We build consumer products for a large electronics brand, which wants a foldable camera quadcopter drone to sell under its own name. It reopens our price every year, so the cost must keep falling after launch.

1. Volume: 300,000 a year. Ex-works cost: 220 euros at launch, then 3% less each year.
2. We mould plastics and cast light metal. A mould may have at most four side movements, and our castings can't hold a bearing fit without a cut.
3. 302 mm between diagonally opposite rotor axes. The customer's flight software is set up for it.
4. Folded, with propellers on and battery in, it goes into a pouch of 200 x 135 x 95 mm. It folds by hand with at most 5 N at an arm's end, and stays open in flight.
5. Take-off mass at most 700 g; total thrust at least twice the weight.
6. It hovers for 30 minutes on one charge, on no more than 80 W. The battery is 11.55 V nominal, to suit the customer's charger, comes out without tools at no more than 10 N a finger, and has a housing to UL 94 V-0.
7. The camera uses a 20-megapixel sensor, image area 13.2 x 8.8 mm, steadied about three axes. It aims from straight down to 30 degrees up and 80 degrees to either side, stays level through 35 degrees of bank, and turns at 100 degrees a second.
8. It sees obstacles ahead, behind, above and below.
9. Propellers change without tools and can't go on the wrong motor.
10. It stands by itself with the level camera at least 10 mm off the ground. Landing at 1.5 m/s does no damage.
11. Dry weather, 0 to 40 °C.
12. A USB-C socket (mouth 8.4 x 2.6 mm) and a microSD card (15 x 11 x 1 mm), both covered against dust.

---

**Flight time sets the weight**

1. *Propellers of 183 mm, 595 g in all.* At 595 g each rotor lifts 1.46 N. Ideal hover power is T^1.5/√(2ρA) = 7.0 W a rotor; I allow 18 W electrical, so four motors take 72 W and 8 W is left for electronics. At the permitted 700 g the same sum gives about 23 W a motor and 100 W in all, so the 80 W limit decides the mass. Propellers of 150 mm would need about 22 W each and lose too. The closest rotor axes are 206 mm apart, which leaves about 22 mm between the leaning discs.

2. *Three pouch cells in series.* 3 x 3.85 V = 11.55 V, and 3.5 Ah gives 40.4 Wh.

3. *Direct-drive outrunners, 1250 KV.* Full thrust is 3.4 N a rotor at 9,000 rpm. With half the shaft power lost in the blades, that takes about 50 W / 942 rad/s = 53 mN m, against a peak of 60. Hover takes about 23, against 35 rated. Full thrust is for bursts. Two 683 bearings carry each shaft.

**Folding four arms into one pouch**

4. *Front arms swing back beside the battery; rear arms turn over and lie below them, beside the belly.* If all four folded in one plane, the two arms of a flank, each nearly 100 mm long on hinges 110 mm apart, would run into each other unless one hinge stood well out from the body on a longer bracket. Stacked, the folded motors span 107 mm, which leaves 28 of the pouch's 135 for the blades. So the front hinges stand upright and turn 103 degrees, and the rear ones lie crosswise and turn 177.

5. *One spring detent for all four hinges.* A powered lock would cost money and mass. A spring presses a follower on a cam: 2.95 mm of compression at 27 N/mm gives 80 N. At either stop the follower stands halfway up a ramp that rises 0.7 mm in 18 degrees, so the arm is pressed on its stop with 80 x 0.7 / 0.314 = 178 N mm. A motor's peak reaction is 60. Where the lobes pass each other the spring gives 90 N, and its 1.1 mm music wire bears about 1,110 MPa, half its strength. Each spring is pressed solid once in making, so that it keeps its length.

6. *Thrust may not open a hinge.* At the front it tilts the hub with 3.4 N x 98 mm = 0.33 N m. The spring, less the thrust's own lift, holds the hub's foot flat up to (80 - 3.4) N x 5.6 mm = 0.43. A spring of 66 N would hold 0.35, with only a twentieth in hand, less than a spring's usual tolerance. At the rear, thrust presses the arm onto its stop with 3.4 x 85 = 0.29 N m.

7. *Propellers fold and twist off.* Each has two blades on rivets and a bayonet hub. One hand has lugs 2.4 mm wide, the other lugs that reach 6.2 mm. The catches admit 1.8 mm of width or 5.6 mm of reach, so neither fits the wrong motor. A spring in the bell keeps the lugs seated. If glue alone held it and let go, the propeller could come loose, so a leg of its lowest coil lies in a groove of the bell, and the catch is screwed down over it.

**Keeping the picture still**

8. *Three direct-drive motors, no gears.* With an 8.4 mm lens, 0.1 degree of gear play moves the image 15 µm, about six pixels. Each motor gives 3 mN m rated and 6 peak. Reaching 100 degrees a second in 0.1 s takes about 0.2; I estimate 0.4 for unbalance and 0.2 for twisted leads. Yaw and roll run on preloaded pairs of MF63 bearings, pitch on one at each side.

9. *Four silicone dampers, and lugs to save them.* At 0.45 N/mm each under about 45 g, the gimbal bounces at 32 Hz; hover turns the rotors at about 98 Hz. At 1.5 m/s the dampers alone would let it travel 7.5 mm, and I estimate that they pull out at 3.7. Two lugs land on the head's floor after 1.5 mm.

**One frame that everything hangs on**

10. *The frame is a single PC-ABS moulding with 1.3 mm walls.* Split shells would put a seam between the hinges. It holds all four hinge seats and the battery well, and the pack itself forms the top of the body between hood and tail. The front stands on two legs, the rear on two belly skids. I size a leg for five times the weight: 0.595 x 9.81 x 5 = 29 N.

11. *Eight identical camera modules see obstacles.* Pairs look ahead, up, down and back.

12. *Heat leaves through the belly.* A fan behind the chin blows air along the inside of a cast belly plate with fins outside, which cools the processor and, by a tower through the main board, the motor drivers. An aluminium spreader lies above the drivers.

**Making it at 300,000 a year**

- Body, covers: PC-ABS, moulded. The bottom cover uses all four permitted slides. Battery shell and tray are a V-0 grade; the latches are V-0 PBT with glass fibre, the power key V-0 silicone.
- Arms with their covers, hubs, blades: PA6-GF30, moulded, for stiffness. The arms are channels open below, so the core draws straight and wires are laid in.
- Gimbal links, camera case, vision bracket, heat sink: A380, die-cast. Milling them would break the cost aim; only bearing and axle seats, flange faces and small holes are cut.
- Hinge shafts, cams, followers: 420 steel, metal injection moulded and hardened, because ramps and flats come finished from the mould. Follower, spring and bush are common to all four hinges.
- Motor bases are turned from 6061. Bells are cast, with spigot, shoulder and bore turned in one chucking so that they run true.
- Port flaps: TPE, with tethers.
- Bought: motor stators and magnet rings, bearings, cells, lens, sensor, camera modules, ranger, fan, USB-C and card sockets, screws. Thread-forming 1.7 mm screws go straight into plastic and save inserts.

**Leads that have to move**

- Three 0.9 mm phase wires and a coaxial lead run through each arm past its hinge. A rear arm draws 10 mm as it folds, and a loop holds 14.
- Gimbal leads are 0.6 mm bundles through hollow axles, with a slack half turn in each housing they pass. They are threaded before their plugs go on.

**Assembly and service**

1. Build each motor, screw it into its arm, close the arm, and mount it on its hinge.
2. Bond the spreader, screw in the driver board, solder the phases.
3. Fit the inertial unit and satellite board.
4. Build the gimbal from camera to plate, hang it on the vision bracket, slide it in from ahead.
5. Close hood and tail with screws from below.
6. Fit the main board; the sockets for its leads face down, so every lead is plugged in the open. Then heat sink, bottom cover and port flaps.
7. Fill and weld the battery pack, insert it, twist on the propellers.

A broken leg is replaced with its arm cover: two screws, and the belly opened to unplug the antenna's lead.

**Check against the brief**

- Cost: not costed; the 220 euros and the yearly 3% have to be worked out from suppliers' prices before moulds are ordered. Castings, common hinge parts, unpowered folding and screws without inserts serve it.
- Side movements: met, four at most. Bearing seats are cut.
- Diagonal 302 mm: met at the motor seats; the leaning axes are 303 mm apart at the propellers.
- Folded size: estimated at 178 x 120 x 82 mm over the blades; to be tested.
- Folding force: an estimated 0.30 N m releases a hinge, 3.1 N at a front arm's end and 3.6 at a rear one; to be tested.
- Staying open: the detents hold 178 N mm against 60, met by calculation. The front hubs stay flat up to 0.43 N m against 0.33, with over a quarter in hand: met by calculation.
- Mass 595 g: met. Thrust 13.6 N on 5.84 N, 2.3 times: met by calculation, if the motors' iron allows it (see below).
- Hover: 40.4 Wh / 80 W = 30 minutes with no reserve. The main board's feed is laid out for 1.1 A, or 12.7 W; at that draw both limits would be missed, with 85 W and under 29 minutes. So in hover the board's program holds it to 8 W: the belly lamp stays off, and the video sent by radio is cut back first. That is enough, for the two 3.3 V supplies draw at most about 6.3 W / 0.9 = 7.0 W, the fan 0.4 and the gimbal an estimated 0.3. To be tested. At 40 °C thinner air takes the motors to 72 x √(313 / 293) = 74 W: 82 W in all and 29 minutes, both missed. About 13 g must go, or the blades must lose less. The cells' charge at 0 °C has to be settled with their makers. A landing reserve is missed. A tenth takes cells of 3.9 Ah at the same 57 g, or 263 Wh/kg against 236. Whether such cells fit and give 20 A has to be worked out with their makers; the model has 3.5 Ah.
- Battery: 11.55 V, met. A latch takes about 6 N pressed: met; the pull on the plug's six blades is to be tested. V-0: shell, tray, latches and key are all of V-0 grades, the latches of PBT because acetal misses it; to be tested at their 1.0 mm wall, and at 0.8 mm for the key's flange.
- Camera: sensor as asked. Pitch -135 to +45, yaw ±100, roll ±45 degrees: each travel met by itself. Turned 80 degrees toward the low side of a 35-degree bank, it stays level but can aim only about 45 - 35 = 10 degrees up; the customer has to be asked whether that will do, for 30 would take 65 degrees of pitch. To the side the head stands in the middle of the picture from about 37 degrees of pitch on. The picture reaches 28 degrees above its middle, so at 30 degrees up the head hides about a third of it even in level flight: a miss until the head is cut back or the gimbal hangs lower, on longer legs and skids, for only 3.2 mm of ground clearance is to spare. How much it hides in a bank is to be tested. 100 degrees a second: to be tested in wind.
- Obstacles: all four directions covered. The rear pair is only 12 mm apart, against 45 ahead, so it judges distance less well. Whether it sees far enough to brake has to be worked out before release; if not, the pair must stand wider.
- Propellers: met.
- Stands on legs and skids with 13.2 mm under the level camera: met. Landing: to be tested, after the load on a leg is worked out from 1.5 m/s, for the 29 N is assumed; I expect a damper to come out in a fall from above about 0.3 m.
- Heat: drivers rise by an estimated 45 K at full thrust: to be tested. The pack's protection switches are doubled in parallel. Single ones might reach 139 °C of 150 at 20 A in 45 °C air, too hot above pouch cells; doubling halves their loss, for about 45 + 94 / 2 = 92 °C. The top cell must still stay under 60 °C: to be tested.
- Ports: each flank has a window with a dust flap at the main board's edge. The USB-C socket stands behind the right one, its mouth 2.6 mm inside the skin, so the 14 x 6.8 mm window has to let in the plug's grip too. Behind the left one lies a push-push socket, from which a locked card stands out by 1 mm. How plugs fit and how well a fingernail works the card are to be tested.

Still open: the propeller motors' iron runs into saturation, so full thrust takes more than 53 / 7.6 = 7.0 A. Their maker has to show that the 8 A peak is enough, or the stators need more iron.

Next:

1. Before the model's release: cells of more charge, 13 g less or better blades, a trial of hover power, and how far the rear cameras see.
2. Before the head's moulds are cut: its shape or the gimbal's height, and how much of a banked picture it hides.

design.py (build123d, millimetres) builds the pieces and their assembly, and ends with product, the parts list, where each made piece names the folder of its shop programs. Its other words: bodies: what moves as one, the first standing still; joins: how the copies of a body hold; joints: a tree, each at 0 in the pose drawn; stops: copies that meet at the end of a range; followers: pushed along until they touch; springs: their two ends; cables: drawn only; order: each copy with the way it comes from, and how far; show: about six seconds of the product at work; bends: pressed aside as the other moves; yearly: how many are made in a year; spec: the ratings, loads, sizes and flows of such a product; drives: what moves each axis; tools: tool points with their payload; balances: it walks, flies, swims or balances. Part 1 of 4:

FILE: design.py
"""Folding camera quadcopter: 302 mm diagonal, 595 g, three-axis gimbal."""

import math
from functools import cache

from build123d import *


# An outline is a list of corners (u, v, rounding); a half outline is mirrored about u = 0.
# Right is +x. Handed pieces are drawn for the right side.
WALL, FRAME_WALL, TAIL_WALL = 1.1, 1.3, 1.4
GAP = 0.2
SHUT_OFF, GATE_SINK = 4, 0.55  # draft where a mould's halves shut on each other; depth of a flat that takes a gate's vestige
PILOT, PILOT_DEPTH, BOSS_D = 1.4, 4.65, 3.6  # for 1.7 mm thread-forming screws
SMALL_CLEAR, HEAD_ROOM, SCREW_FLOOR = 2.0, 3.8, 1.2
M2_CLEAR, BEARING_GRIP, PRESS = 2.5, 0.01, 0.02  # bearing seats are N7; shafts are 0.02 tight in bores reamed to grade 6
BOND_GAP = 0.02  # shafts slide into their bearings, and retaining compound fills the play

# Rotor and hinge axes
FRONT_MOTOR, FRONT_LEAN = (117, -78, 46), 3
REAR_MOTOR, REAR_LEAN, REAR_NOD = (104, 128, 34), 5, 4
FRONT_HINGE, FRONT_FOLD = (26.5, -40, 47.4), 103
REAR_HINGE, REAR_SKEW, REAR_FOLD = (25.6, 70, 31), 24, 177
HUB_ANGLES, BLADE_LAGS = (54, 51, -44, -45), ((-7, 0), (6, -3), (-5, 1), (5, -1))

# Head: sections across y, from the crown round to the underside
NOSE_Y, BEZEL_Y, HEAD_END, HEAD_SPLIT, HEAD_FLOOR = -88, -77, -18, 53, 46
HEAD_ROUNDS = (6, 1.2, 1.2, 3, 3, 2.5, None, 2, 2)
HEAD_ROWS = [
    (BEZEL_Y, 6, [(0, 63), (14.4, 62.9), (16.2, 60.1), (23, 62.6), (28.8, 59.9), (31.2, 53), (28.6, 46), (19.5, 46), (15.5, 46)]),
    (-70, 5.5, [(0, 63.5), (15, 63.3), (17, 61.6), (23, 62.7), (29.2, 60), (31.8, 53), (29.4, 46), (19.5, 46), (15.5, 46)]),
    (-58, 3.5, [(0, 64.4), (15.7, 64.1), (18.2, 63.1), (23.6, 62.8), (29.8, 60.2), (32.2, 53), (30.6, 46), (19.5, 46), (15.5, 46)]),
    (-44, 1.5, [(0, 65.3), (16.5, 65), (19.2, 64.1), (24.5, 62.8), (30.4, 60.4), (32.2, 53), (31.4, 46), (19.5, 46), (15.5, 46)]),
    (-34, 1.5, [(0, 65.8), (17.2, 65.4), (19.6, 64.4), (24.2, 62.7), (29.8, 60.2), (31.4, 53), (30.6, 46), (19.5, 46), (15.5, 46)]),
    (-25, 1.5, [(0, 66.1), (17.7, 65.7), (19.6, 64.4), (22.4, 62.4), (26, 59.4), (27.4, 53), (26.8, 46), (19.5, 46), (15.5, 46)]),
    (HEAD_END, 1.5, [(0, 66.3), (18, 65.9), (19.2, 64.2), (20.6, 61.8), (22.8, 57.8), (24.4, 53), (24, 46), (19.5, 46), (15.5, 46)]),
]
BEZEL_ROWS = [
    (NOSE_Y - 1, 4, [(0, 57.6), (13, 57.6), (16.2, 58.1), (23.4, 62), (27.6, 58.8), (29, 53.6), (26.4, 47.2), (20.6, 46.8), (15.5, 50.8)]),
    (BEZEL_Y, 6, [(0, 59.9), (13, 59.9), (16.2, 60.1), (23, 62.6), (28.8, 59.9), (31.2, 53), (28.6, 46), (19.5, 46), (15.5, 50)]),
]
NOSE_PLAN = [(15.5, NOSE_Y, 3), (36, -82.5, 0), (36, -60, 0)]
NOSE_ROUND = 1.0
EYE_X, EYE_Z, EYE_D = 22.5, 55, 7.4
SKY_EYE_Y, SKY_EYE_D, SKY_RING_D, SKY_RING_Z = -71.5, 4.4, 7.6, 61.6
GIMBAL_BAY = [(15.6, -85, 2), (15.6, -53, 5)]
VENT_W, VENT_Z, VENT_DEPTH = 27, (59.9, 61.8), 1.5

# Hull, belly and tail: plans at heights
HULL_SPLIT, RIM_Z, CHIN_Y, WELL_END = 28, 40.5, -42, 66
HULL_LOW = [(19.2, CHIN_Y, 3), (22.5, -20, 6), (22.5, 56, 2), None, None, (26, 84, 3), (15, 89.5, 5)]
HULL_HIGH = [(21.2, CHIN_Y - 0.4, 3), (23.6, -20, 6), (23.6, 56, 2), None, None, (27, 84.5, 3), (15, 90.2, 5)]
HULL_TOP, TAIL_RIM, RIM_FALL = 47, 37.4, (67.6, 78)  # the rim falls behind the battery
SEAT_HALF = (-7.6, 9.5)  # the facet that the rear arm turns on, along its width
BELLY_Z = 7
BELLY_ROWS = [
    (BELLY_Z, [(13, -38.4, 3), (16.4, -20, 6), (16.6, 56, 2), (16.6, 65, 1), (16.8, 78, 2), (15.6, 82, 2), (10, 84, 3)]),
    (9.5, [(15.2, -40.4, 3), (18.2, -20, 6), (18.4, 56, 2), (18.4, 65, 1), (19, 78.4, 2), (17.8, 83.4, 2), (11.5, 86.2, 4)]),
    (21, [(17, -41.4, 3), (21.2, -20, 6), (21.2, 56, 2), (21.2, 64.6, 1), (25.6, 78.6, 2), (23.4, 83.8, 3), (14, 88.6, 5)]),
]
TAIL_ROWS = [
    (42, [(23.7, WELL_END + 0.3, 0.5), (24.8, 77.5, 2), (23.2, 84.2, 3), (14.5, 89.7, 5)]),
    (51.5, [(22.8, WELL_END + 0.4, 0.5), (22, 77.5, 2), (20.4, 84.2, 3), (14, 89.2, 5)]),
    (63, [(17.2, WELL_END + 0.6, 0.5), (16.9, 77.5, 2), (16.2, 83.4, 2), (12, 86.6, 3)]),
]
TAIL_CROWN, TAIL_SLOPE = 62, 5
GRILLE = [(11, 72, 1.5), (14.2, 81, 1)]
GRILLE_RIBS, GRILLE_PITCH = 7, 2.9
WING = [(22, 50, 0), (33.6, 59, 4.5), (32.4, 65.6, 3), (22, 67.4, 0)]
WING_T = 1.7
SINK_WINDOW = (10, -22, 72)  # half width, front, back
SKID_X, SKID_Y = 13.6, (46, 74)
PORT_Y, PORT_Z, PORT_SIZE = 18, 17.6, (14, 6.8)
TETHER_AT, TETHER_D, FLAP_TRAVEL = -9.6, 1.3, 8
OUTLET_Y, OUTLET_Z, OUTLET_SIZE = (47.5, 50.5, 53.5), 20, (1.5, 10)
INTAKE_Z, INTAKE_SLOTS, INTAKE_PITCH = 15, 9, 2.4
BACK_EYE_X, BACK_EYE_Z = 6, 19

# Screw places, right side
BELLY_SCREWS = [(12.5, -27), (13.6, 34), (13, 80.6)]
HOOD_SCREWS = [(25, -55), (16.4, -23.5)]
TAIL_SCREW, TAIL_POST_Z = (5.5, 84), 53
BRACKET_SCREW = (19.5, -61)
BEZEL_SCREW = (16.9, 53.4)
DRIVER_SCREWS = [(14.5, 3), (14.5, 25), (13, -14)]  # the last one stands beside the battery plug
MAIN_SCREWS = [(12.6, -20.6), (12.4, 53)]
SATELLITE_SCREW = (10, -47.5)

# Boards: half width, front, back, underside
BOARD_T = 1.0
DRIVER_BOARD = (18, -18, 29, 22.5)
MAIN_BOARD = (17, -23.6, 73, 15)
SATELLITE_BOARD = (13.5, -51, -21, 56)
BATTERY_BOARD, BATTERY_PINS = (16, -15.8, 36, 58.1), [(0, 2), (0, 32)]
ANTENNA_SIZE, ANTENNA_PAST = (30, 5, 0.8), 3
SINK_Z = (9.8, 11)
SPREADER, SPREADER_T, DRIVER_X, DRIVER_PAD = (14.8, -10.5, 21), 2, 8.5, (7, 5, 2)
TOWER_Y, TOWER_SIZE, SINK_PAD_T, SINK_PAD_GAP = 5, (16, 6.2), 1, 0.75
DOWN_EYE_Y, LAMP_Y, RANGER_Y, FAN_Y, CHIP_Y = (-10, 38), 14, 64, -37, 50
PLUG_Y, PLUG_HALF, PLUG_BLADES, BLADE_PITCH = -14, 9, 6, 2.8
PATCH_Y, PATCH_SIZE, IMU_Y, IMU_SIZE, FAN_SIZE = -34, (18, 18, 4), -26, (13, 11, 9), (15, 6)
RADIO_Y, CAN_SIZE = 64.8, (20, 14, 2.2)

# Where the leads end on the boards
PHASE_X, PHASE_Y, PHASE_PITCH = 16.2, (-4.6, 15), 2.4
MAIN_SOCKETS = {"nose": (0, -18.6), "gimbal": (-6.5, -8.6), "video": (12, -14), "inertial": (12.4, -4), "satellite": (-12.8, 5.5), "link": (4.4, 18), "belly": (0, 28.6)}  # all underneath
COAX_X, COAX_Y = 13.6, (RADIO_Y - 3, RADIO_Y + 3)
LINK_SOCKET, SATELLITE_SOCKET, SENSOR_SOCKET, FEED_X = (0, 23.6), (-9, -26), -4.5, 8.5
PACK_LEADS = {"CELL3": 13, "CELL1": 9.3, "PACK": 5.6, "SDA": 1.4, "SCL": -1.4, "RETURN": -5.6, "CELL2": -9.3, "GND": -13}
PACK_LEAD_Y = -13.6

# Battery
PACK_Y = (HEAD_END + 0.3, WELL_END - GAP)
PACK_ROWS = [(PACK_Y[0], 66.3, 18.3), (10, 65.8, 18.1), (40, 64.3, 17.8), (PACK_Y[1], 62.2, 17.5)]  # y, crown, half width of the top
PACK_HALF, PACK_BEVEL, PACK_FLOOR, PACK_WALL = 23.5, 11, HULL_SPLIT + WALL, 1.0
CELL_SIZE, CELL_Y, CELL_TAB, CELL_TAB_X = (35.4, 74, 8.5), 25.5, (5, 2, 0.2), 13
CELL_TOP, TAPE_T, SWELLING = PACK_FLOOR + PACK_WALL + 3 * CELL_SIZE[2], 0.1, 2.2  # the stack may grow by 8 %
KEY_Y, KEY_Z, KEY_SIZE, SWITCH_X = 3, 60.6, (12, 3.6), 13  # flush in the left flank
LATCH_Y, LATCH_Z, LATCH_SIZE, LATCH_OUT, LATCH_TRAVEL = 48, 56.5, (15, 9), 24, 1.3
LATCH_LEG, HOOK_Z, HOOK_TIP = (20.4, 21.4), (34.6, 37), 22.6
LATCH_TAIL, LATCH_OVERRUN, LATCH_LUG = 11, 2.1, (16.4, 62, 1.85)  # the upper stop: face, top, half width
LATCH_SPRING = (6.4, 15.4, 59.3)  # from x, to x, height

# Arms: sections along the beam (place, half width, above and below the widest line)
ARM_WALL, POD_R, POD_SEAM, POD_DEPTH = 1.1, 9.3, 5.2, 11.4
FRONT_SEAM = 5.4
FRONT_BEAM = [(0, 6.1, 5.6, 4.6), (14, 6.1, 6.2, 4.6), (1, 5.2, 5, 4.6)]
REAR_BEAM = [(0, 5.3, 6.4, 4.5), (14, 5.3, 6.6, 4.5), (1, 4.9, 5.7, 4.5)]
POD_BLEND = [(11.6, 0, 0), (9.8, 0.2, 0.1), (8.2, 0.65, 0.3), (6.7, 1.35, 0.6), (5.2, 2.2, 0.9)]  # from the motor's axis, wider by, deeper by
CHANNEL_WALL, LID_T, LID_LEDGE = 1.9, 1.7, 0.35
LID_SCREWS, LID_FLOOR, LID_BOSS_D, BOWL_R, BOWL_TOP = (21, 14), 0.9, 3.4, 6.5, -4  # screws from the hinge and from the motor
LEG_OUT, LEG_LEAN, LEG_TOP_D, LEG_FOOT_D, LEG_SPIGOT_D = 1.5, 13.5, 11.4, 6.6, 8.8
LAMP_SIZE, LAMP_REACH, LAMP_LEAN, TAIL_LAMP_D, TAIL_FOOT = (5.6, 8.4), 9.5, 15, 7, 2

# Hinge cartridge, along its axis from the arm's thrust face
HUB_R, HUB_H, HUB_FLOOR, HUB_BORE = 5.7, 10.3, 1.0, 8.15
CAP_RECESS = HUB_BORE + 1.4
PIN_D, PIN_FLATS, PIN_SPIGOT, PIN_TOP = 5, (1.7, 1.9), 3.2, 10.4  # unlike flats, so that the follower goes on one way only
CAM_T, CAM_R, CAM_LUG_R, CAM_LUGS, TRACK_SPLIT = 0.9, 3.95, 4.45, (2, 1.4, 1.4, 1.4), 3.25
LOBE_H, FOLLOWER_T = 0.7, 1
LOBE_TIP, LOBE_RAMP, CAM_LEAD = 60, 18, 9  # degrees; at either stop the follower stands halfway up a ramp
BUSH_T, HUB_CAP_Z, HUB_PLAY, FLAT_PLAY = 1.1, 10.8, 0.1, 0.1
PAD_T, FLANGE_T, FLANGE_W, FLANGE_SCREW = 4, 2.3, 5.8, 6.6
HINGE_COVER_SIZE, HINGE_COVER_T = (7.9, 21.2), 1.6
TONGUE_T, TONGUE_SCREWS, REAR_PAD_T = 2.4, (-6.5, -11.5), 3.7
CONE_R, CONE_GAP, CONE_LENGTH, REAR_ROOT = 7.6, 0.3, 12.4, 5.2
LUG_Z, LUG_R, WIRE_SLOT, GUARD_R = (-2.7, 1.6), 11.2, (5.1, 7.4), 10.6
NOTCH_ROOF = (1.6, 3.2)  # over the rear hinge's axis: for its tongue, and for the wires of the folded arm

# Propeller motor, along its axis from the arm's top
MOTOR_D, BASE_TOP, BELL_Z = 19, 2.2, (11.5, 14.2)
SPIGOT_D, SPIGOT_H, TUBE_D, TUBE_TOP, STATOR_Z, STATOR_D = 15, 1.2, 8.4, 11.2, (3.6, 10.4), 15.6
SHAFT_D, SHAFT_NOSE, SHAFT_Z, BEARING_683, SHIM_T = 3, 2.5, (-3, 21.8), (3, 7, 3), 0.2  # the bell stops on the shaft's shoulder
MOTOR_SCREW_R, PHASE_R, PHASE_HOLE = 5.6, 5.85, 2.6
CATCH_D, CATCH_H, CATCH_SCREW_R, BAYONET_TURN = 15.2, 2.8, 4.9, 47
HUB_Z, PLATE_T, PROP_HALF, PIVOT_X, ROOT_T = 17.7, 1.4, 3.75, 7, 1.8
BLADE_HEEL = PROP_HALF - GATE_SINK
RIVET_D, RIVET_TAIL, RIVET_HEAD = 2.2, 1.6, (3.2, 0.5)
BLADE_WASHER, WASHER_SEAT = (2.4, 5.4, 0.08, 0.7, 2), 0.3  # bore, outside, strip, free height, waves: 2.2 N at 0.4 high
PROP_R, PROP_PITCH, BLADE_SWING, BLADE_PARKED = 91.5, 97, (-114.6, 116.1), 92
CHORD_STEPS = [0, 0.08, 0.3, 0.55, 0.8, 1]
BLADE_ROWS = [  # radius, leading edge, trailing edge, thickness, share of the full pitch angle
    (8, 3.2, -3.2, 1.7, 0), (11.5, 3.3, -3.7, 1.7, 0.02), (15, 3.8, -6.2, 1.8, 0.3), (19, 4.6, -10, 1.8, 0.62), (23, 5.3, -13.6, 1.8, 0.86),
    (28, 5.6, -15.4, 1.7, 0.97), (35, 5.2, -14.8, 1.6, 1), (45, 4.4, -13.4, 1.5, 1), (57, 3.5, -11.8, 1.4, 1), (69, 2.6, -10.2, 1.3, 1),
    (79, 1.8, -8.8, 1.2, 1), (85, 1.2, -8, 1.1, 1), (89, -0.2, -7.4, 1.05, 1), (PROP_R - 0.2, -2.8, -6.4, 1, 1),
]

# Gimbal; a motor's sizes run from the face of its mounting disc
GIMBAL = (0, -75, 25)
YAW_RANGE, ROLL_RANGE, PITCH_RANGE, OVERRUN = (-100, 100), (-45, 45), (-135, 45), 4  # the hard stops lie just past the ranges
POD_D, DISC_T, CAP_SEAT, CAP_TOP, DUCT_R = 17, 1.6, 2.45, 7.9, 12
BOSS_OD, BOSS_TOP, IDLER_TOP, ROTOR_TOP = 7.6, 4.5, 3.6, 5.7  # a boss's top is its bearing's
COIL_ROOM = (4.3, 7.5)  # radii of the recess under a stator
RIM_LUGS = (6.1, 3, 4)  # from the axis, width, number
END_TURNS, FLEX_RING_T = 0.65, 0.15  # the coils' height over the iron; the Hall ring's flex
BEARING_MF63, BEARING_FLANGE, LEAD_IN = (3, 6, 2), (7.2, 0.6), 0.2
AXLE_Z, AXLE_HEAD, AXLE_BORE, AXLE_SEAT, HUB_GAP = (-2.8, 5.2), (4.4, 0.3), 2.1, 2.7, 0.45
AXLE_D = BEARING_MF63[0] - BOND_GAP
PRELOAD_WASHER = (3.1, 4.1, 0.1, 0.65, 2)  # bore, outside, strip, free height, waves: 1.7 N in the hub's gap
YOKE_H, YOKE_W, YOKE_BACK = 6.4, 4.2, 18.2
PITCH_AT, ROLL_AT, YAW_AT = 13.4, YOKE_BACK + YOKE_W + HUB_GAP, 23.2
CAMERA_SIZE, CAMERA_R, CAMERA_Y = (26, 23.6), 5.5, (-13, -10.5, 3.6, 11)  # glass frame, front wall, seam, back
WINDOW_SIZE, LENS_D = (21.4, 18.8), 10.4
CAMERA_SCREW, SENSOR_Y, LENS_PLAY = (8, 6.8), 4.6, 0.3
DAMPERS, DAMPER_NECKS, DAMPER_WALL = [(11.9, -75), (10, -60.5)], (4.4, 3), 0.52  # lower and upper neck
EAR_Z, BRACKET_Z, BRIDGE_Z, BRIDGE_HALF = (GIMBAL[2] + YAW_AT, GIMBAL[2] + YAW_AT + 1.1), (55.2, 56.4), (57.9, 59.1), 9.3
DROP_LUG_X, DROP_LUG_Y, DROP_LUG_T, DROP_FLOAT = (14.6, 15.2, 18), (3.6, 8), 1.5, 1.5  # x: foot and head of its step, and its tip
DROP_LUG_Z = HEAD_FLOOR + FRAME_WALL + DROP_FLOAT
EYE_BODY, EYE_BARREL, EYE_PIN, EYE_PIN_D = (7.4, 2.4), (6.8, 4.2), (2.2, -1.6), 1  # vision camera module
TAB_Y, BACK_TAB_Y, TAB_LEAN = (-78, -76.8), (77.2, 78.4), 1.5

SIDES = (1, -1)
UP, DOWN, AHEAD, ASTERN = (0, 0, 1), (0, 0, -1), (0, -1, 0), (0, 1, 0)
CUT, COMMON = Mode.SUBTRACT, Mode.INTERSECT


def tan(degrees):
    return math.tan(math.radians(degrees))


def polar(r, degrees):
    return r * math.cos(math.radians(degrees)), r * math.sin(math.radians(degrees))


def handed(plane, side):
    """The place of a right-hand frame on either side; local y changes its sign on the left."""
    flip = lambda v: (side * v.X, v.Y, v.Z)
    return Plane(flip(plane.origin), flip(plane.x_dir), flip(plane.z_dir))


# Frames of the arms: z along the rotor axis; x along the front arm, and along the rear hinge
FRONT_PAD = Plane(FRONT_HINGE, (1, 0, -tan(FRONT_LEAN)), (tan(FRONT_LEAN), 0, 1))
_reach = FRONT_PAD.to_local_coords(Vector(FRONT_MOTOR))
FRONT_SWEEP, FRONT_LENGTH, FRONT_RISE = math.degrees(math.atan2(_reach.Y, _reach.X)), math.hypot(_reach.X, _reach.Y), _reach.Z
FRONT_ARM = Plane(FRONT_PAD.location * Rot(0, 0, FRONT_SWEEP))
FRONT_POD = Pos(FRONT_LENGTH, 0, FRONT_RISE)
FRONT_SLOPE = math.degrees(math.atan2(FRONT_SEAM - FRONT_RISE + POD_SEAM, FRONT_LENGTH))
FRONT_SEAM_PLANE = Pos(0, 0, FRONT_SEAM) * Rot(0, FRONT_SLOPE, 0)

_x, _y = polar(1, -REAR_SKEW)
REAR_ARM = Plane(REAR_HINGE, (_x, _y, _y * tan(REAR_NOD) - _x * tan(REAR_LEAN)), (tan(REAR_LEAN), -tan(REAR_NOD), 1))
_reach = REAR_ARM.to_local_coords(Vector(REAR_MOTOR))
REAR_SWEEP, REAR_LENGTH = math.degrees(math.atan2(_reach.Y, _reach.X - REAR_ROOT)), math.hypot(_reach.X - REAR_ROOT, _reach.Y)
REAR_SEAM_PLANE = Pos(REAR_ROOT, 0, 0) * Rot(0, 0, REAR_SWEEP)
REAR_POD = Pos(_reach) * Rot(0, 0, REAR_SWEEP)
REAR_CARTRIDGE = Plane((CONE_GAP, 0, 0), (0, 1, 0), (1, 0, 0)).location

LEG_PLACE = FRONT_POD * Pos(0, 0, -POD_DEPTH)
LEG_AXIS = Plane((LEG_OUT, 0, 0), z_dir=(tan(LEG_LEAN), 0, 1), x_dir=(1, 0, -tan(LEG_LEAN)))
_leg = Plane(FRONT_ARM.location * LEG_PLACE * LEG_AXIS.location)
LEG_LENGTH = round(_leg.origin.Z / _leg.z_dir.Z - 0.4, 1)
FOLLOWER_Z = HUB_FLOOR + CAM_T + LOBE_H * (1 + CAM_LEAD / LOBE_RAMP)
BLADE_Z = HUB_Z + PLATE_T + ROOT_T / 2
# Forward and rear cameras lie flat on tabs that lean for the die; each pair is calibrated as fitted
FRONT_EYES = [Pos(s * EYE_X, TAB_Y[0], BRACKET_Z[0]) * Rot(TAB_LEAN, 0, 0) * Plane((0, -EYE_BODY[1], EYE_Z + 0.15 - BRACKET_Z[0]), (1, 0, 0), AHEAD).location for s in SIDES]
BACK_EYES = [Pos(s * BACK_EYE_X, BACK_TAB_Y[1] + 0.25, SINK_Z[1]) * Rot(TAB_LEAN, 0, 0) * Plane((0, EYE_BODY[1], BACK_EYE_Z - SINK_Z[1]), (-1, 0, 0), ASTERN).location for s in SIDES]
ACROSS_Y = Plane((0, 0, 0), (1, 0, 0), (0, -1, 0))  # u = x, v = z, toward the nose
ACROSS_X = Plane((0, 0, 0), (0, 1, 0), (1, 0, 0))  # u = y, v = z, toward the right


# ---------------------------------------------------------------- sketches and plain features

def whole(half):
    return list(half) + [(-u, v, r) for u, v, r in reversed(half) if u]


def rect(u0, u1, v0, v1, r=0):
    return [(u0, v0, r), (u1, v0, r), (u1, v1, r), (u0, v1, r)]


def centred(w, h, r=0, u=0, v=0):
    return rect(u - w / 2, u + w / 2, v - h / 2, v + h / 2, r)


def rib_section(u0, u1, root, tip, draft, r):
    """A rib that stands on a floor, with a rounding at either side of its root."""
    lean, sunk, foot = abs(tip - root) * tan(draft), root - math.copysign(0.5, tip - root), r + 0.1
    side = lambda u, s: [(u + s * foot, sunk, 0), (u + s * foot, root, 0), (u, root, r), (u - s * lean, tip, 0)]
    return side(u1, 1) + side(u0, -1)[::-1]


def normals(points):
    """The inward normal of the side that follows each corner."""
    pairs = list(zip(points, points[1:] + points[:1]))
    turn = math.copysign(1, sum(a[0] * b[1] - b[0] * a[1] for a, b in pairs))
    return [Vector(a[1] - b[1], b[0] - a[0]).normalized() * turn for a, b in pairs]


def inset(points, by):
    """The outline with its sides moved inward, all alike or each by its own amount."""
    ways, out = normals(points), []
    by = by if isinstance(by, list) else [by] * len(points)
    for k, (u, v, r) in enumerate(points):
        a, b, p, q = ways[k - 1], ways[k], by[k - 1], by[k]
        cross = a.X * b.Y - a.Y * b.X
        move = Vector(p * b.Y - q * a.Y, q * a.X - p * b.X) / cross if abs(cross) > 0.5 else (a + b) * ((p + q) / 2 / (1 + a.dot(b)))
        convex = math.copysign(1, b.dot(Vector(points[k - 1][0] - u, points[k - 1][1] - v)))
        out.append((u + move.X, v + move.Y, r and max(r - convex * (p + q) / 2 * math.sqrt(max(1 - a.dot(b), 0) / (1 + a.dot(b))), r / 4)))
    return out


def outline(points, plane=Plane.XY, at=0, flowing=False):
    """A closed wire; each corner is rounded from its rounding's length along both sides."""
    spots = [plane.from_local_coords((u, v, at)) for u, v, _ in points]
    ends, edges = [], []
    for k, (spot, (_, _, r)) in enumerate(zip(spots, points)):
        back, on = spots[k - 1] - spot, spots[(k + 1) % len(spots)] - spot
        r = min(r, *(w.length * (0.49 if points[j % len(points)][2] else 0.9) for w, j in ((back, k - 1), (on, k + 1))))
        ends.append((spot + back.normalized() * r, spot, spot + on.normalized() * r))
    for (a, corner, b), (c, _, _) in zip(ends, ends[1:] + ends[:1]):
        if (b - a).length > 1e-6:
            edges.append(Edge.make_bezier(a, corner, b) if flowing else Edge.make_tangent_arc(a, corner - a, b))
        edges.append(Edge.make_line(b, c))
    return Wire(edges)


def sketch(points, plane=Plane.XY, at=0):
    return Face(outline([(*p, 0)[:3] for p in points], plane, at))


def prism(points, z0, z1, plane=Plane.XY):
    return Solid.extrude(sketch(points, plane, z0), plane.z_dir * (z1 - z0))


def drafted(points, z0, z1, draft=1, plane=Plane.XY):
    """The outline at z0, drawn to z1 and narrowing on the way."""
    return Solid.make_loft([outline(points, plane, z0), outline(inset(points, abs(z1 - z0) * tan(draft)), plane, z1)], ruled=True)


def block(x0, x1, y0, y1, z0, z1):
    return prism(rect(x0, x1, y0, y1), z0, z1)


def post(u, v, z0, z1, d, draft=0, plane=Plane.XY):
    """A round pin of diameter d at z1, thickening toward its root at z0."""
    root = Plane(plane.from_local_coords((u, v, z0)), plane.x_dir, plane.z_dir * math.copysign(1, z1 - z0))
    h = abs(z1 - z0)
    return Solid.make_cone(d / 2 + h * tan(draft), d / 2, h, root) if draft else Solid.make_cylinder(d / 2, h, root)


def turned(points):
    """A profile (radius, z, rounding) turned about z."""
    return Solid.revolve(sketch(points, Plane.XZ), 360, Axis.Z)


def sector(r0, r1, a0, a1, z0, z1):
    return Solid.revolve(sketch(rect(r0, r1, z0, z1), Plane.XZ), a1 - a0, Axis.Z).rotate(Axis.Z, a0)


def rounded_floor(solid, radius):
    return solid.fillet(radius, solid.edges().group_by(Axis.Z)[0])


def both(*solids):
    return [*solids, *(s.mirror(Plane.YZ) for s in solids)]


def evenly(rows, count):
    """Sections at even steps, on curves that pass through the given rows without overshooting."""
    flat = [[n for p in points for n in p] for _, points in rows]
    steps = [b[0] - a[0] for a, b in zip(rows, rows[1:])]
    rates = [[(v - u) / h for u, v in zip(a, b)] for a, b, h in zip(flat, flat[1:], steps)]
    slopes = [rates[0], *([2 * p * q / (p + q) if p * q > 0 else 0 for p, q in zip(a, b)] for a, b in zip(rates, rates[1:])), rates[-1]]
    out = []
    for i in range(count):
        at = rows[0][0] + i * sum(steps) / (count - 1)
        k = max(j for j in range(len(steps)) if j == 0 or at > rows[j][0])
        t, h = (at - rows[k][0]) / steps[k], steps[k]
        n = [(1 + 2 * t) * (1 - t) ** 2 * a + t * (1 - t) ** 2 * h * p + t * t * (3 - 2 * t) * b + t * t * (t - 1) * h * q for a, b, p, q in zip(flat[k], flat[k + 1], slopes[k], slopes[k + 1])]
        out.append((at, list(zip(n[::3], n[1::3], n[2::3]))))
    return out


def skin(rows, wall=0, along="z", smooth=0, past=(0, 0), flowing=True):
    """A loft through (place, outline) rows; with a wall, the room inside it. past lengthens or shortens its two ends."""
    def between(a, b, by):
        t = by / (b[0] - a[0])
        return a[0] + by, [(p[0] + (q[0] - p[0]) * t, p[1] + (q[1] - p[1]) * t, p[2]) for p, q in zip(a[1], b[1])]

    rows = evenly(rows, smooth) if smooth else list(rows)
    rows[0], rows[-1] = between(rows[0], rows[1], -past[0]), between(rows[-1], rows[-2], past[1])
    if wall:
        inner = []
        for k, (at, points) in enumerate(rows):
            (a0, a), (b0, b), n = rows[max(k - 1, 0)], rows[min(k + 1, len(rows) - 1)], len(points)
            shift = [Vector(*(b[j][i] + b[(j + 1) % n][i] - a[j][i] - a[(j + 1) % n][i] for i in (0, 1))) / 2 for j in range(n)]
            inner.append((at, inset(points, [wall * math.hypot(1, s.dot(w) / (b0 - a0)) for s, w in zip(shift, normals(points))])))
        rows = inner
    plane, way = {"x": (ACROSS_X, 1), "y": (ACROSS_Y, -1), "z": (Plane.XY, 1)}[along]
    return Solid.make_loft([outline(points, plane, way * at, flowing) for at, points in rows], ruled=not smooth)


def shape_of(make):
    """Builds a piece once, and hands out its solid."""
    @cache
    def made(*words):
        solids = make(*words).solids()
        return solids[0] if len(solids) == 1 else Compound(solids)
    return made


def left_hand(piece):
    with BuildPart() as mirrored:
        add(piece)
        mirror(about=Plane.XZ, mode=Mode.REPLACE)
    return mirrored.part


# ---------------------------------------------------------------- the body's skin

def head_sections(rows):
    return [(y, whole([(u, v, corner if r is None else r) for (u, v), r in zip(points, HEAD_ROUNDS)])) for y, corner, points in rows]


@cache
def head(wall=0):
    """Hood and shoulders; the room is open to the front."""
    return skin(head_sections(HEAD_ROWS), wall, "y", 13, (0.5 * bool(wall), -1.15 * min(wall, WALL)))


@cache
def nose(wall=0):
    face = prism(inset(whole(NOSE_PLAN), wall), 40, 70)
    return skin(head_sections(BEZEL_ROWS), wall, "y", past=(0, 0.5 * bool(wall))) & face


def hull_plan(z):
    t = (z - HULL_SPLIT) / (HULL_TOP - HULL_SPLIT)
    seat = [REAR_ARM.from_local_coords((0, v, (z - REAR_HINGE[2] - v * REAR_ARM.y_dir.Z) / REAR_ARM.z_dir.Z)) for v in SEAT_HALF]
    facet = iter([(seat[0].X, seat[0].Y, 1), (seat[1].X, seat[1].Y, 1.5)])
    return [tuple(p + (q - p) * t for p, q in zip(a, b)) if a else next(facet) for a, b in zip(HULL_LOW, HULL_HIGH)]


@cache
def hull(wall=0):
    return skin([(z, whole(hull_plan(z))) for z in (HULL_SPLIT, HULL_TOP)], wall, past=(-min(wall, WALL), 1.5 * bool(wall) - 0.5))


@cache
def belly(wall=0):
    rows = [*BELLY_ROWS, (HULL_SPLIT, hull_plan(HULL_SPLIT))]
    return skin([(z, whole(plan)) for z, plan in rows], wall, past=(-wall, bool(wall)))


def tail_roof(drop=0):
    return Plane((0, WELL_END, TAIL_CROWN - drop), (1, 0, 0), (0, tan(TAIL_SLOPE), 1))


@cache
def tail(wall=0):
    plan = hull_plan(TAIL_RIM)
    foot = [(plan[3][0] + 0.9, WELL_END + GAP, 0.5), *plan[4:]]
    rows = [(TAIL_RIM, foot), (TAIL_RIM + 0.8, inset(whole(foot), 0.03)[:4]), *TAIL_ROWS]
    rows = [(z, whole([(x, y, r + 1.3 * wall), *rest])) for z, ((x, y, r), *rest) in rows]  # the front corners stay round inside
    roof = [(WELL_END - 5, 30, 0), (WELL_END - 5, TAIL_CROWN + 5 * tan(TAIL_SLOPE), 0), (85.5, TAIL_CROWN - (85.5 - WELL_END) * tan(TAIL_SLOPE), 3), (94, 52, 0), (94, 30, 0)]
    return skin(rows, wall, past=(0.5 * bool(wall), 0)) & prism(inset(roof, wall), -40, 40, ACROSS_X)


def pack_section(crown, half):
    return whole([(0, crown, 6), (half, crown - 0.4, 1.8), (PACK_HALF - 0.4, crown - PACK_BEVEL, 3), (PACK_HALF, RIM_Z - 4, 0)])


@cache
def pack(wall=0):
    body = skin([(y, pack_section(crown, half)) for y, crown, half in PACK_ROWS], wall, "y", 7, (1, 1))
    return body & drafted(rect(-40, 40, PACK_Y[0] + wall, PACK_Y[1] - wall), RIM_Z + GAP - bool(wall), 70, 0.6)


def pack_crown(y):
    return next(a[1] + (b[1] - a[1]) * (y - a[0]) / (b[0] - a[0]) for a, b in zip(PACK_ROWS, PACK_ROWS[1:]) if y <= b[0])


# ---------------------------------------------------------------- frame and covers

def arm_slot(in_cover=False):
    """The room that a front arm sweeps; its two end walls in the frame are the arm's stops."""
    half = FRONT_BEAM[0][1]
    shut = FRONT_SWEEP + FRONT_FOLD
    spot = lambda angle, u, v: (*tuple(Vector(u, v).rotate(Axis.Z, angle))[:2], 0)
    plan = [spot(FRONT_SWEEP, 30, -half), spot(shut, 30, -12), spot(shut, 30, half), spot(shut, 11, half), spot(shut, 9, half + 0.9),
            *(spot(a, HUB_R + 0.7, 0) for a in (180, 205, 230)), spot(FRONT_SWEEP, 0, -half - 0.7), spot(FRONT_SWEEP, 3.5, -half)]
    if in_cover:
        return drafted(inset(plan, -0.6), FRONT_SEAM - 2, HUB_H + 1.4, 4, FRONT_PAD)
    seam = FRONT_SEAM - 0.8
    below = [spot(shut, 10.8, -12), spot(shut, 30, -12), spot(shut, 30, half - 0.6), spot(shut, 10.8, half - 0.6)]
    return drafted(inset(plan, seam * tan(4)), 0, HUB_H + 1.4, -4, FRONT_PAD) + drafted(below, -2.4, GAP, -6, FRONT_PAD)


def rear_notch():
    """The way of a rear hinge's tongue and of the wires through the hull. Its roof steps up in front, where the folded arm brings the wires."""
    seat, half, (low, high) = Plane(REAR_HINGE, (*polar(1, -REAR_SKEW), 0), (0, 0, 1)), WIRE_SLOT[1] - GAP, NOTCH_ROOF
    plan = inset(rect(-3.5, 0.7, -half, half, 0.4), (high - low) * tan(SHUT_OFF))
    notch = drafted(plan, high, -7, -SHUT_OFF, seat) - drafted(rect(-9, 9, -2.4, 9), low, 9, -SHUT_OFF, seat)
    return notch + post(0, 0, -2.4, 1, 8.2, plane=Plane(REAR_ARM.location * ACROSS_X.location))


def front_pad():
    """The hinge's seat, and the ribs that lead the arm's moment into the hull."""
    (x, y, z), reach = FRONT_HINGE, FLANGE_SCREW + 3.4
    plan = [(x + 4.3, y - reach - 2.4, 2.4), (x + 4.3, y, 4), (x + 3.4, y + reach, 3), (x - 5, y + reach + 2.6, 0), (18.4, y + reach + 2.6, 0), (18.4, y - 3, 0), (x - 5.4, y - reach - 2.4, 2)]
    seat = drafted(plan, z + 1, z - PAD_T - 1, 0.6) & prism(centred(30, 40), -PAD_T, 0, FRONT_PAD)
    ribs = [drafted(centred(6, 2, 0, 20.2, y + v), HULL_SPLIT + 0.5, z - 0.3, 0.6) & hull(WALL / 2) for v in (2, 6.4, 11)]
    return seat - hull(FRAME_WALL - 0.1) + ribs


def front_stop():
    """A wall round the front of the arm's hub, which ties the arm's stop to the hinge's seat and to a screw post."""
    x, y, _ = FRONT_HINGE
    wall = [(x - 8.6, y - 1.5, 0), (x - 8.6, y - 4.6, 2), (x - 2.6, y - 13.6, 0), (x + 8, y - 13.6, 0), (x + 8, y - 1.5, 0)]
    screw_way = post(x, y - FLANGE_SCREW, HEAD_SPLIT + 1, HEAD_FLOOR, 5, 1)
    return (drafted(wall, HEAD_FLOOR + 0.5, HEAD_SPLIT, 0.6) & head(WALL / 2)) - arm_slot() - screw_way


def cross_rib():
    """Ties the two front hinges together."""
    return drafted(rect(-19.6, 19.6, CHIN_Y - 1.4, CHIN_Y + 0.8), HEAD_FLOOR + 0.2, HEAD_FLOOR + 3.6, 1)


def bulkhead():
    """The front wall of the battery well."""
    return drafted(rect(-23, 23, HEAD_END - 1.9, HEAD_END + 0.08), HULL_SPLIT + 0.5, HEAD_SPLIT, 0.8)


def hull_rooms():
    """The rooms ahead of the bulkhead and behind it, rounded along the floor and up the bulkhead."""
    rooms = []
    for room in (hull(FRAME_WALL) - bulkhead()).solids():
        end = room.faces().sort_by_distance((0, HEAD_END - 1, RIM_Z))[0]
        rooms.append(room.fillet(FRAME_WALL / 2, room.edges().group_by(Axis.Z)[0] + [e for e in end.edges() if abs(e.center().X) > 1]))
    return rooms


def front_pad_holes():
    holes = [post(FRONT_HINGE[0] - 0.1, FRONT_HINGE[1], 40, 49, PIN_D + 0.4)]
    for v in SIDES:
        sink = turned([(0, -1.5), (1, -1.5), (2.4, -0.1), (2.4, 1), (0, 1)])
        holes += [post(FRONT_HINGE[0] - 0.12, FRONT_HINGE[1] + v * FLANGE_SCREW, 40, 49, M2_CLEAR - 0.1), FRONT_PAD.location * Pos(0, v * FLANGE_SCREW) * sink]
    return holes


def rear_pad():
    middle = REAR_ARM.from_local_coords((sum(TONGUE_SCREWS) / 2, 0, -2.5))
    seat = Plane((middle.X, middle.Y, HULL_SPLIT), (*polar(1, -REAR_SKEW), 0), (0, 0, 1))
    plan = centred(10.4, 5.6, 2.6)
    return (drafted(plan, 0, 6, 1, seat) + drafted(plan, 0, -3, 1, seat)) & prism(centred(60, 30), -TONGUE_T / 2 - REAR_PAD_T, -TONGUE_T / 2, REAR_ARM)


def rear_pad_holes():
    spots = [REAR_ARM.from_local_coords((u, 0, -TONGUE_T / 2 - REAR_PAD_T / 2)) for u in TONGUE_SCREWS]
    return [post(p.X, p.Y, 25, 34, M2_CLEAR) for p in spots]


def wing():
    """The lobe over a rear hinge, with the two shoulders that stop the arm's lug."""
    lobe = Solid.make_loft([outline(inset(WING, by), at=RIM_Z - drop) for by, drop in ((0, WING_T), (0.1, 0.7), (0.7, 0))], ruled=True)
    seat = Plane(REAR_HINGE, (*polar(1, -REAR_SKEW), 0), (0, 0, 1))
    stops = []
    for v, turn, face, width in ((1, 0, LUG_Z[1], 4.4), (-1, 180 - REAR_FOLD, -LUG_Z[0], 3.4)):
        shoulder = drafted(centred(6.4, width, 0.4, -0.8, v * (CONE_R + 0.4 + width / 2)), RIM_Z - 1 - REAR_HINGE[2], -1, 1, seat)
        stops.append(shoulder & prism(centred(20, 40), face, 20, Plane(REAR_ARM.location * Rot(turn, 0, 0))))
    return (lobe + stops) - hull(WALL / 2) - well_opening()


def rear_cheek():
    """A thicker floor and wall and a rib, which tie the hinge's seat to its stops."""
    seat = Plane((*REAR_HINGE[:2], HULL_SPLIT + 0.5), (*polar(1, -REAR_SKEW), 0), (0, 0, 1))
    floor = drafted(rect(-15, 0, -7, 11), 0, 1.3, 1, seat)
    wall = drafted([(1, -7, 0), (1, 13, 0), (-5, 13, 0), (-15, 8.6, 0), (-15, 6.4, 0), (-3.5, 6.4, 0), (-3.5, -7, 0)], 0, 12, 0.6, seat)
    pocket = post(-5.4, 9.2, 13, 2.2, 2.8, 0.6, seat)
    return ((floor + wall - pocket) & hull(WALL / 2) & drafted(rect(0, 40, WELL_END + 0.1, 95), HULL_SPLIT, 50, 0.6)) - well_opening()


def floor_windows():
    """Ways for the battery plug, the wires and the cooling air, and lightening."""
    plans = [centred(2 * PLUG_HALF + 1, 4.8, 0.8, 0, PLUG_Y), centred(16, 8, 2, 0, 74)]
    plans += [rect(s * 8.5, s * 16, -39, -31.5, 1.5) for s in SIDES] + [centred(20, 15, 3, 0, y) for y in (4, 23, 42)]
    return [prism(p, HULL_SPLIT - 1, HULL_SPLIT + WALL + 0.5) for p in plans]


def hook_window():
    return drafted(centred(9, HOOK_Z[1] - HOOK_Z[0] + 0.3, 0.4, LATCH_Y, sum(HOOK_Z) / 2 - 0.05), 21, 45, -1, ACROSS_X)


def screw_posts():
    """Hollow posts of the frame, (x, y, foot, top); a screw goes up each into a cover."""
    return [(*HOOD_SCREWS[0], HEAD_FLOOR, HEAD_SPLIT), (*HOOD_SCREWS[1], HULL_SPLIT, HEAD_SPLIT), (*TAIL_SCREW, HULL_SPLIT, TAIL_POST_Z)]


def screw_well(x, y, foot, top, wall=0):
    return post(x, y, foot + (0.5 if wall == WALL else -1), top - SCREW_FLOOR * (1 - wall / WALL), HEAD_ROOM + 1.8 * wall, 0.6)


def board_posts():
    """Solid bosses of the frame, (x, y, root, end)."""
    down = [(*p, HULL_SPLIT + 0.5, SINK_Z[1]) for p in BELLY_SCREWS] + [(*p, HULL_SPLIT + 0.5, DRIVER_BOARD[3] + BOARD_T) for p in DRIVER_SCREWS]
    down += [(*p, HULL_SPLIT + 0.5, MAIN_BOARD[3] + BOARD_T) for p in MAIN_SCREWS]
    return down + [(*BRACKET_SCREW, HEAD_FLOOR + 0.5, BRACKET_Z[0]), (*SATELLITE_SCREW, HEAD_FLOOR + 0.5, SATELLITE_BOARD[3])]


def pilot(x, y, root, end, plane=Plane.XY):
    way = math.copysign(1, root - end)
    return post(x, y, end - way * 0.2, end + way * PILOT_DEPTH, PILOT - 0.06, 0.55, plane)


def cored_pilot(x, y, foot):
    """A pilot hole that goes on to the roof, so that the cover doesn't sink over its boss."""
    return post(x, y, foot - 0.2, foot + 15, PILOT - 0.26, 0.55)


def well_opening(half=40):
    """All above the hull's rim."""
    rim = [(HEAD_END - 0.1, RIM_Z), (RIM_FALL[0], RIM_Z), (RIM_FALL[1], TAIL_RIM), (95, TAIL_RIM), (95, 70), (HEAD_END - 0.5, 70)]
    return prism(rim, -half, half, ACROSS_X)


def gimbal_bay():
    return prism(whole(GIMBAL_BAY), 40, 51.3)


def frame_pilots():
    """Lips inside the bottom cover's rim, collars round the bosses of the top and tail covers, and a fence round the inertial unit."""
    plans = [rect(s * 20, s * 24, -16, 54) for s in SIDES] + [rect(-14, 14, -44, -39.5), rect(-10, 10, 87, 92)]
    lips = [drafted(plan, HULL_SPLIT + 0.3, HULL_SPLIT - 1.2) & belly(WALL + 0.1) for plan in plans]
    collars = both(*(post(x, y, top, top + 1, HEAD_ROOM + 1.8 * WALL) - post(x, y, top + 1, top, BOSS_D + 0.1, 6) for x, y, _, top in screw_posts()))
    unit = centred(*IMU_SIZE[:2], 1.5, 0, IMU_Y)
    return lips + collars + [drafted(inset(unit, -1.2), HULL_SPLIT + 0.5, PACK_FLOOR + 1.5) - drafted(inset(unit, -0.05), PACK_FLOOR, PACK_FLOOR + 2, -5)]


@shape_of
def make_frame():
    with BuildPart() as frame:
        add([head() & block(-40, 40, -90, 0, 40, HEAD_SPLIT), hull() - well_opening()])
        add([head(FRAME_WALL), *hull_rooms()], mode=CUT)
        add(both(arm_slot()) + [gimbal_bay(), well_opening()], mode=CUT)
        # bulkheads of the battery well
        add(bulkhead() & (hull(WALL / 2) + block(-22.4, 22.4, -30, 0, 46, 60)))
        section = rib_section(WELL_END, WELL_END + 1.6, PACK_FLOOR, RIM_Z, 0.6, FRAME_WALL / 2)
        add(prism(section, -20, 20, ACROSS_X) & drafted(centred(33, 10, 0, 0, WELL_END), HULL_SPLIT, HULL_TOP, 0.6))
        web = drafted(centred(4, 4.4, 0, HOOD_SCREWS[1][0], HEAD_END - 2.6), HULL_SPLIT + 0.5, HEAD_SPLIT, 1)
        add(both(front_pad(), front_stop(), rear_pad(), rear_cheek(), wing(), web) + [cross_rib()])
        add(both(*(screw_well(*p, WALL) for p in screw_posts()), *(post(*p, BOSS_D, 1) for p in board_posts())) + frame_pilots())
        add(both(*(screw_well(*p) for p in screw_posts()), *(pilot(*p) for p in board_posts())), mode=CUT)
        add(both(*(post(x, y, top - 2, top + 1, SMALL_CLEAR) for x, y, _, top in screw_posts())), mode=CUT)
        add(both(rear_notch(), hook_window(), *rear_pad_holes()) + floor_windows(), mode=CUT)
        for hole in front_pad_holes():
            add(both(hole), mode=CUT)
        # the head's floor is rounded into the chin below it and into the cross rib above
        across = frame.edges().filter_by_position(Axis.X, -1, 1)
        fillet([across.sort_by_distance((0, CHIN_Y - 1.4, z))[0] for z in (HEAD_FLOOR, HEAD_FLOOR + FRAME_WALL)], FRAME_WALL / 2)
    return frame.part

def sky_eye():
    return post(EYE_X, SKY_EYE_Y, 59, 70, SKY_EYE_D) + Pos(EYE_X, SKY_EYE_Y, SKY_RING_Z) * turned([(0, 0), (SKY_EYE_D / 2 + 0.4, 0), (SKY_RING_D / 2, 0.3), (SKY_RING_D / 2 + 0.1, 3), (0, 3)])


def hood_bounds(wall=0):
    return drafted(rect(-40, 40, -90, HEAD_END - wall - 0.25), HEAD_SPLIT - bool(wall), 70, 0.7)


@shape_of
def make_top_cover():
    with BuildPart() as cover:
        add(head() & hood_bounds())
        add(head(WALL) & hood_bounds(WALL), mode=CUT)
        bosses = [post(x, y, 68, HEAD_SPLIT, BOSS_D, 1) for x, y in HOOD_SCREWS] + [post(EYE_X, SKY_EYE_Y, 68, SKY_RING_Z - 1, SKY_RING_D + 1, 1)]
        add(both(*(b & head(WALL / 2) for b in bosses)))
        add(both(arm_slot(True), sky_eye(), *(cored_pilot(*p, HEAD_SPLIT) & head(WALL) for p in HOOD_SCREWS)), mode=CUT)
    return cover.part


def front_eye():
    return post(EYE_X, EYE_Z, -NOSE_Y + 1, -NOSE_Y - 6, EYE_D, 1, ACROSS_Y)


@shape_of
def make_nose_bezel():
    with BuildPart() as bezel:
        add(nose())
        fillet([e for e in bezel.edges() if e.bounding_box().max.Y < BEZEL_Y - 4 and e.bounding_box().size.Z < 5.9], NOSE_ROUND)
        add(nose(WALL), mode=CUT)
        add([b & nose(WALL / 2) for b in both(post(*BEZEL_SCREW, -NOSE_Y, -TAB_Y[0], BOSS_D - 0.2, 0.6, ACROSS_Y))])
        add(both(front_eye(), pilot(*BEZEL_SCREW, -NOSE_Y, -TAB_Y[0], ACROSS_Y)) + [bezel_opening()], mode=CUT)
    return bezel.part


def bezel_opening():
    return drafted(centred(28.6, 10, 0, 0, 47), -GIMBAL_BAY[0][1], -BEZEL_Y - 1, -SHUT_OFF, ACROSS_Y)


VENT_PLAN = centred(VENT_W, VENT_Z[1] - VENT_Z[0], 0.3)


@shape_of
def make_vent_filter():
    """Open-cell foam in the air slot under the hood's lip."""
    with BuildPart() as strip:
        extrude(sketch(VENT_PLAN), VENT_DEPTH, dir=UP)
    return strip.part


def grille_window():
    return prism(whole(GRILLE), 55, 66)


def tail_room():
    """The cover's inside, rounded where the walls meet the roof."""
    room = tail(TAIL_WALL).solid()
    eaves = room.edges().filter_by(lambda e: min(v.Z for v in e.vertices()) > TAIL_POST_Z)
    front, *_, back = eaves.filter_by_position(Axis.X, -1, 1).sort_by(Axis.Y)
    return room.fillet(TAIL_WALL / 2, [e for e in eaves if abs(e.center().X) > 1 or e in (front, back)])


@shape_of
def make_tail_cover():
    with BuildPart() as cover:
        add(tail() & well_opening())
        add([tail_room(), grille_window()], mode=CUT)
        front, back = GRILLE[0][1] - WELL_END, GRILLE[1][1] - WELL_END
        add([prism(centred(1.1, back - front + 2, 0, (k - GRILLE_RIBS // 2) * GRILLE_PITCH, (front + back) / 2), -2.3, -0.7, tail_roof()) for k in range(GRILLE_RIBS)])
        add([b & tail(WALL / 2) for b in both(post(*TAIL_SCREW, 64, TAIL_POST_Z, BOSS_D, 0.6))])
        add(both(cored_pilot(*TAIL_SCREW, TAIL_POST_Z) & tail(WALL)), mode=CUT)
    return cover.part


def flank_openings():
    """A port's window, the hole for its flap's tether, and the slots that let the cooling air out."""
    tether = FLAP_PLANE.from_local_coords((TETHER_AT, 0, -WALL / 2))
    plans = [centred(*PORT_SIZE, 1.2, PORT_Y, PORT_Z), centred(TETHER_D + 0.1, TETHER_D + 0.45, 0.65, tether.Y, tether.Z)]
    return [drafted(plan, 17, 45, -1, ACROSS_X) for plan in plans + [centred(*OUTLET_SIZE, 0.6, y, OUTLET_Z) for y in OUTLET_Y]]


def intake_slots():
    return [drafted(centred(1.3, 7, 0.4, (k - INTAKE_SLOTS // 2) * INTAKE_PITCH, INTAKE_Z), -CHIN_Y - 3.5, -CHIN_Y + 1, -1, ACROSS_Y) for k in range(INTAKE_SLOTS)]


def back_eyes():
    return both(post(BACK_EYE_X, BACK_EYE_Z, -92, -85, EYE_D, 1, ACROSS_Y))


def sink_window():
    half, front, back = SINK_WINDOW
    return prism(rect(-half, half, front, back, 3), BELLY_Z - 1, BELLY_Z + WALL + 0.5)


def belly_well(x, y, wall=0):
    return post(x, y, BELLY_Z + (0.5 if wall == WALL else -1), SINK_Z[0] - SCREW_FLOOR * (1 - wall / WALL), HEAD_ROOM + 1.7 * wall, 1)


@shape_of
def make_bottom_cover():
    with BuildPart() as cover:
        add(belly())
        add(rounded_floor(belly(WALL), WALL), mode=CUT)
        skid = [(SKID_Y[0], BELLY_Z + 0.5, 0), (SKID_Y[0] + 9, 0, 2), (SKID_Y[1] - 3, 0, 2), (SKID_Y[1], BELLY_Z + 0.5, 0)]
        section = rib_section(SKID_X - 1.25, SKID_X + 1.25, BELLY_Z, -1, 2, WALL / 2)
        add(both(prism(skid, SKID_X - 2, SKID_X + 2, ACROSS_X) & prism(section, -90, -30, ACROSS_Y)))
        add(both(*(belly_well(*p, WALL) for p in BELLY_SCREWS)))
        add(both(*(belly_well(*p) for p in BELLY_SCREWS)), mode=CUT)
        add(both(*(post(*p, BELLY_Z, SINK_Z[1], SMALL_CLEAR) for p in BELLY_SCREWS), *flank_openings(), belly_notch()), mode=CUT)
        add([sink_window(), *intake_slots(), *back_eyes()], mode=CUT)
    return cover.part


def belly_notch():
    seat = Plane(REAR_HINGE, (*polar(1, -REAR_SKEW), 0), (0, 0, 1))
    reach = WIRE_SLOT[1]
    return prism([(-reach, 2, 0), (-reach + 0.8, -reach, 4), (reach - 0.8, -reach, 4), (reach, 2, 0)], -4.5, 2, Plane(seat.location * ACROSS_X.location))


FLAP_PLANE = Plane((19.2 + 0.9 + 0.27, PORT_Y, PORT_Z), (0, 1, 0), (1, 0, -(21.2 - 18.34) / 11.5))


@shape_of
def make_port_flap():
    """A soft lid."""
    (w, h), r, anchor = PORT_SIZE, TETHER_D / 2, -FLAP_TRAVEL - WALL
    with BuildPart() as flap:
        extrude(sketch(centred(w + 1.6, h + 1.4, 1.8)), 0.6)
        extrude(sketch(centred(w + 0.3, h + 0.2, 1.3)), -1.9)
        extrude(sketch([(-w / 2 - 0.4, -1.3), (w / 2 + 0.4, -1.3), (w / 2, -1.9), (-w / 2, -1.9)], Plane.XZ), h / 2 - 1.4, both=True)
        extrude(sketch(centred(w - 1.8, h - 1.9, 0.6), at=-0.4), -2, mode=CUT)
        extrude(sketch(centred(1.2, 3.5, 0.5, w / 2 - 0.2), at=0.6), 0.4)
        add([block(TETHER_AT, -w / 2, -r + 0.1, r - 0.1, 0, 0.6), post(TETHER_AT, 0, anchor - 0.4, 0.6, TETHER_D)])
        add(prism(whole([(r + 1, anchor, 0), (r + 1, anchor - 0.6, 0), (r - 0.2, anchor - 2, 0)]), TETHER_AT - r + 0.1, TETHER_AT + r - 0.1, ACROSS_X))
    return flap.part


def sink_plan():
    half = [(8.8, FAN_Y - 1.3, 1), (8.8, -30.4, 0.5), (15, -30.2, 1.5), (16.1, -16, 2), (16.1, 79, 1), (14.8, 83, 1.5)]
    return whole(half)


def sink_tab():
    return drafted(rect(-10, 10, BACK_TAB_Y[0] - 0.8, BACK_TAB_Y[1] + 0.25, 0.3), SINK_Z[1], BACK_EYE_Z + 3.5, TAB_LEAN)


def sink_holes():
    holes = [post(0, y, 5, 12, EYE_BARREL[0] + 0.1, 2) for y in DOWN_EYE_Y] + [post(0, LAMP_Y, 5, 12, 5.1, 2)]
    return holes + [drafted(centred(14.1, 6.1, 2.9, 0, RANGER_Y), 12, 5, -2)]


@shape_of
def make_heat_sink():
    """Finned belly plate: cools the processor and, by a tower through the main board, the motor drivers;
    carries the fan and the downward and rear sensors. Four half cups find the frame's posts.."""
    half, front, back = SINK_WINDOW
    low, high = SINK_Z
    fin_tip = BELLY_Z - 0.2
    with BuildPart() as sink:
        extrude(sketch(sink_plan(), at=low), high - low)
        add([drafted(rect(x - 0.8, x + 0.8, front + 1 + abs(x) / 6, back - 11, 0.3), low, fin_tip, 3) for x in (-8.4, -5.6, -2.8, 0, 2.8, 5.6, 8.4)])
        add([post(0, y, low, fin_tip, EYE_BARREL[0] + 2.6, 3) for y in DOWN_EYE_Y] + [post(0, LAMP_Y, low, fin_tip, 9.4, 3)])
        add(drafted(centred(18.6, 10.4, 4.6, 0, RANGER_Y + 0.4), low, fin_tip, 3))
        add(both(*(Pos(*p) * sector(BOSS_D / 2 + 0.08, BOSS_D / 2 + 1.15, a, a + 150, high, high + 1.2) for p, a in zip(BELLY_SCREWS[::2], (70, 140)))))
        fan_plan = centred(*FAN_SIZE, 0, 0, FAN_Y + FAN_SIZE[1] / 2)
        add(drafted(centred(FAN_SIZE[0] + 2.4, FAN_SIZE[1] + 2.4, 1, 0, FAN_Y + FAN_SIZE[1] / 2), high, high + 1.2, 2) - drafted(inset(fan_plan, -0.05), high, high + 2, -3))
        add([drafted(centred(1.2, 5, 0, -EYE_BODY[0] / 2 - 0.65, y), high, high + 1.2, 2) for y in DOWN_EYE_Y])
        add(drafted(centred(*TOWER_SIZE, 1, 0, TOWER_Y), DRIVER_BOARD[3] - SINK_PAD_GAP, high, -1.5))
        add(both(*(drafted(rect(14.3, 16.05, *ends, 0.4), high, high + 1.6, 2) for ends in ((-13, 30), (38, 76)))))
        add(drafted(centred(13, 13, 1, 0, CHIP_Y), high, MAIN_BOARD[3] - 1.2 - SINK_PAD_GAP, 3))
        add(sink_tab())
        add(sink_holes(), mode=CUT)
        add(both(*(post(*p, low - 1, high + 1, SMALL_CLEAR) for p in BELLY_SCREWS)) + [pin for place in BACK_EYES for pin in eye_pins(place)], mode=CUT)
    return sink.part


def spreader_plan():
    (half, front, back), (x, y), reach = SPREADER, DRIVER_SCREWS[0], BOSS_D / 2 + 0.3
    return whole([(half, front, 2), (half, y - reach, 1), (x - reach, y - reach, 1), (x - reach, y + reach, 1), (half, y + reach, 1), (half, back, 2)])


@shape_of
def make_heat_spreader():
    """Evens out the motor drivers' heat and gives a part of it to the cooling air."""
    with BuildPart() as spreader:
        extrude(sketch(spreader_plan()), SPREADER_T, dir=UP)
    return spreader.part


def bracket_plan():
    return whole([(26.4, TAB_Y[0], 0), (27.4, -73, 1), (27, -66.4, 2), (22.4, -65, 1), (22.4, -58.4, 2), (14, -56.4, 2)])


def bracket_tab():
    return drafted(rect(14.9, 26.3, TAB_Y[0], TAB_Y[1] + 0.2), BRACKET_Z[0], 51, TAB_LEAN)
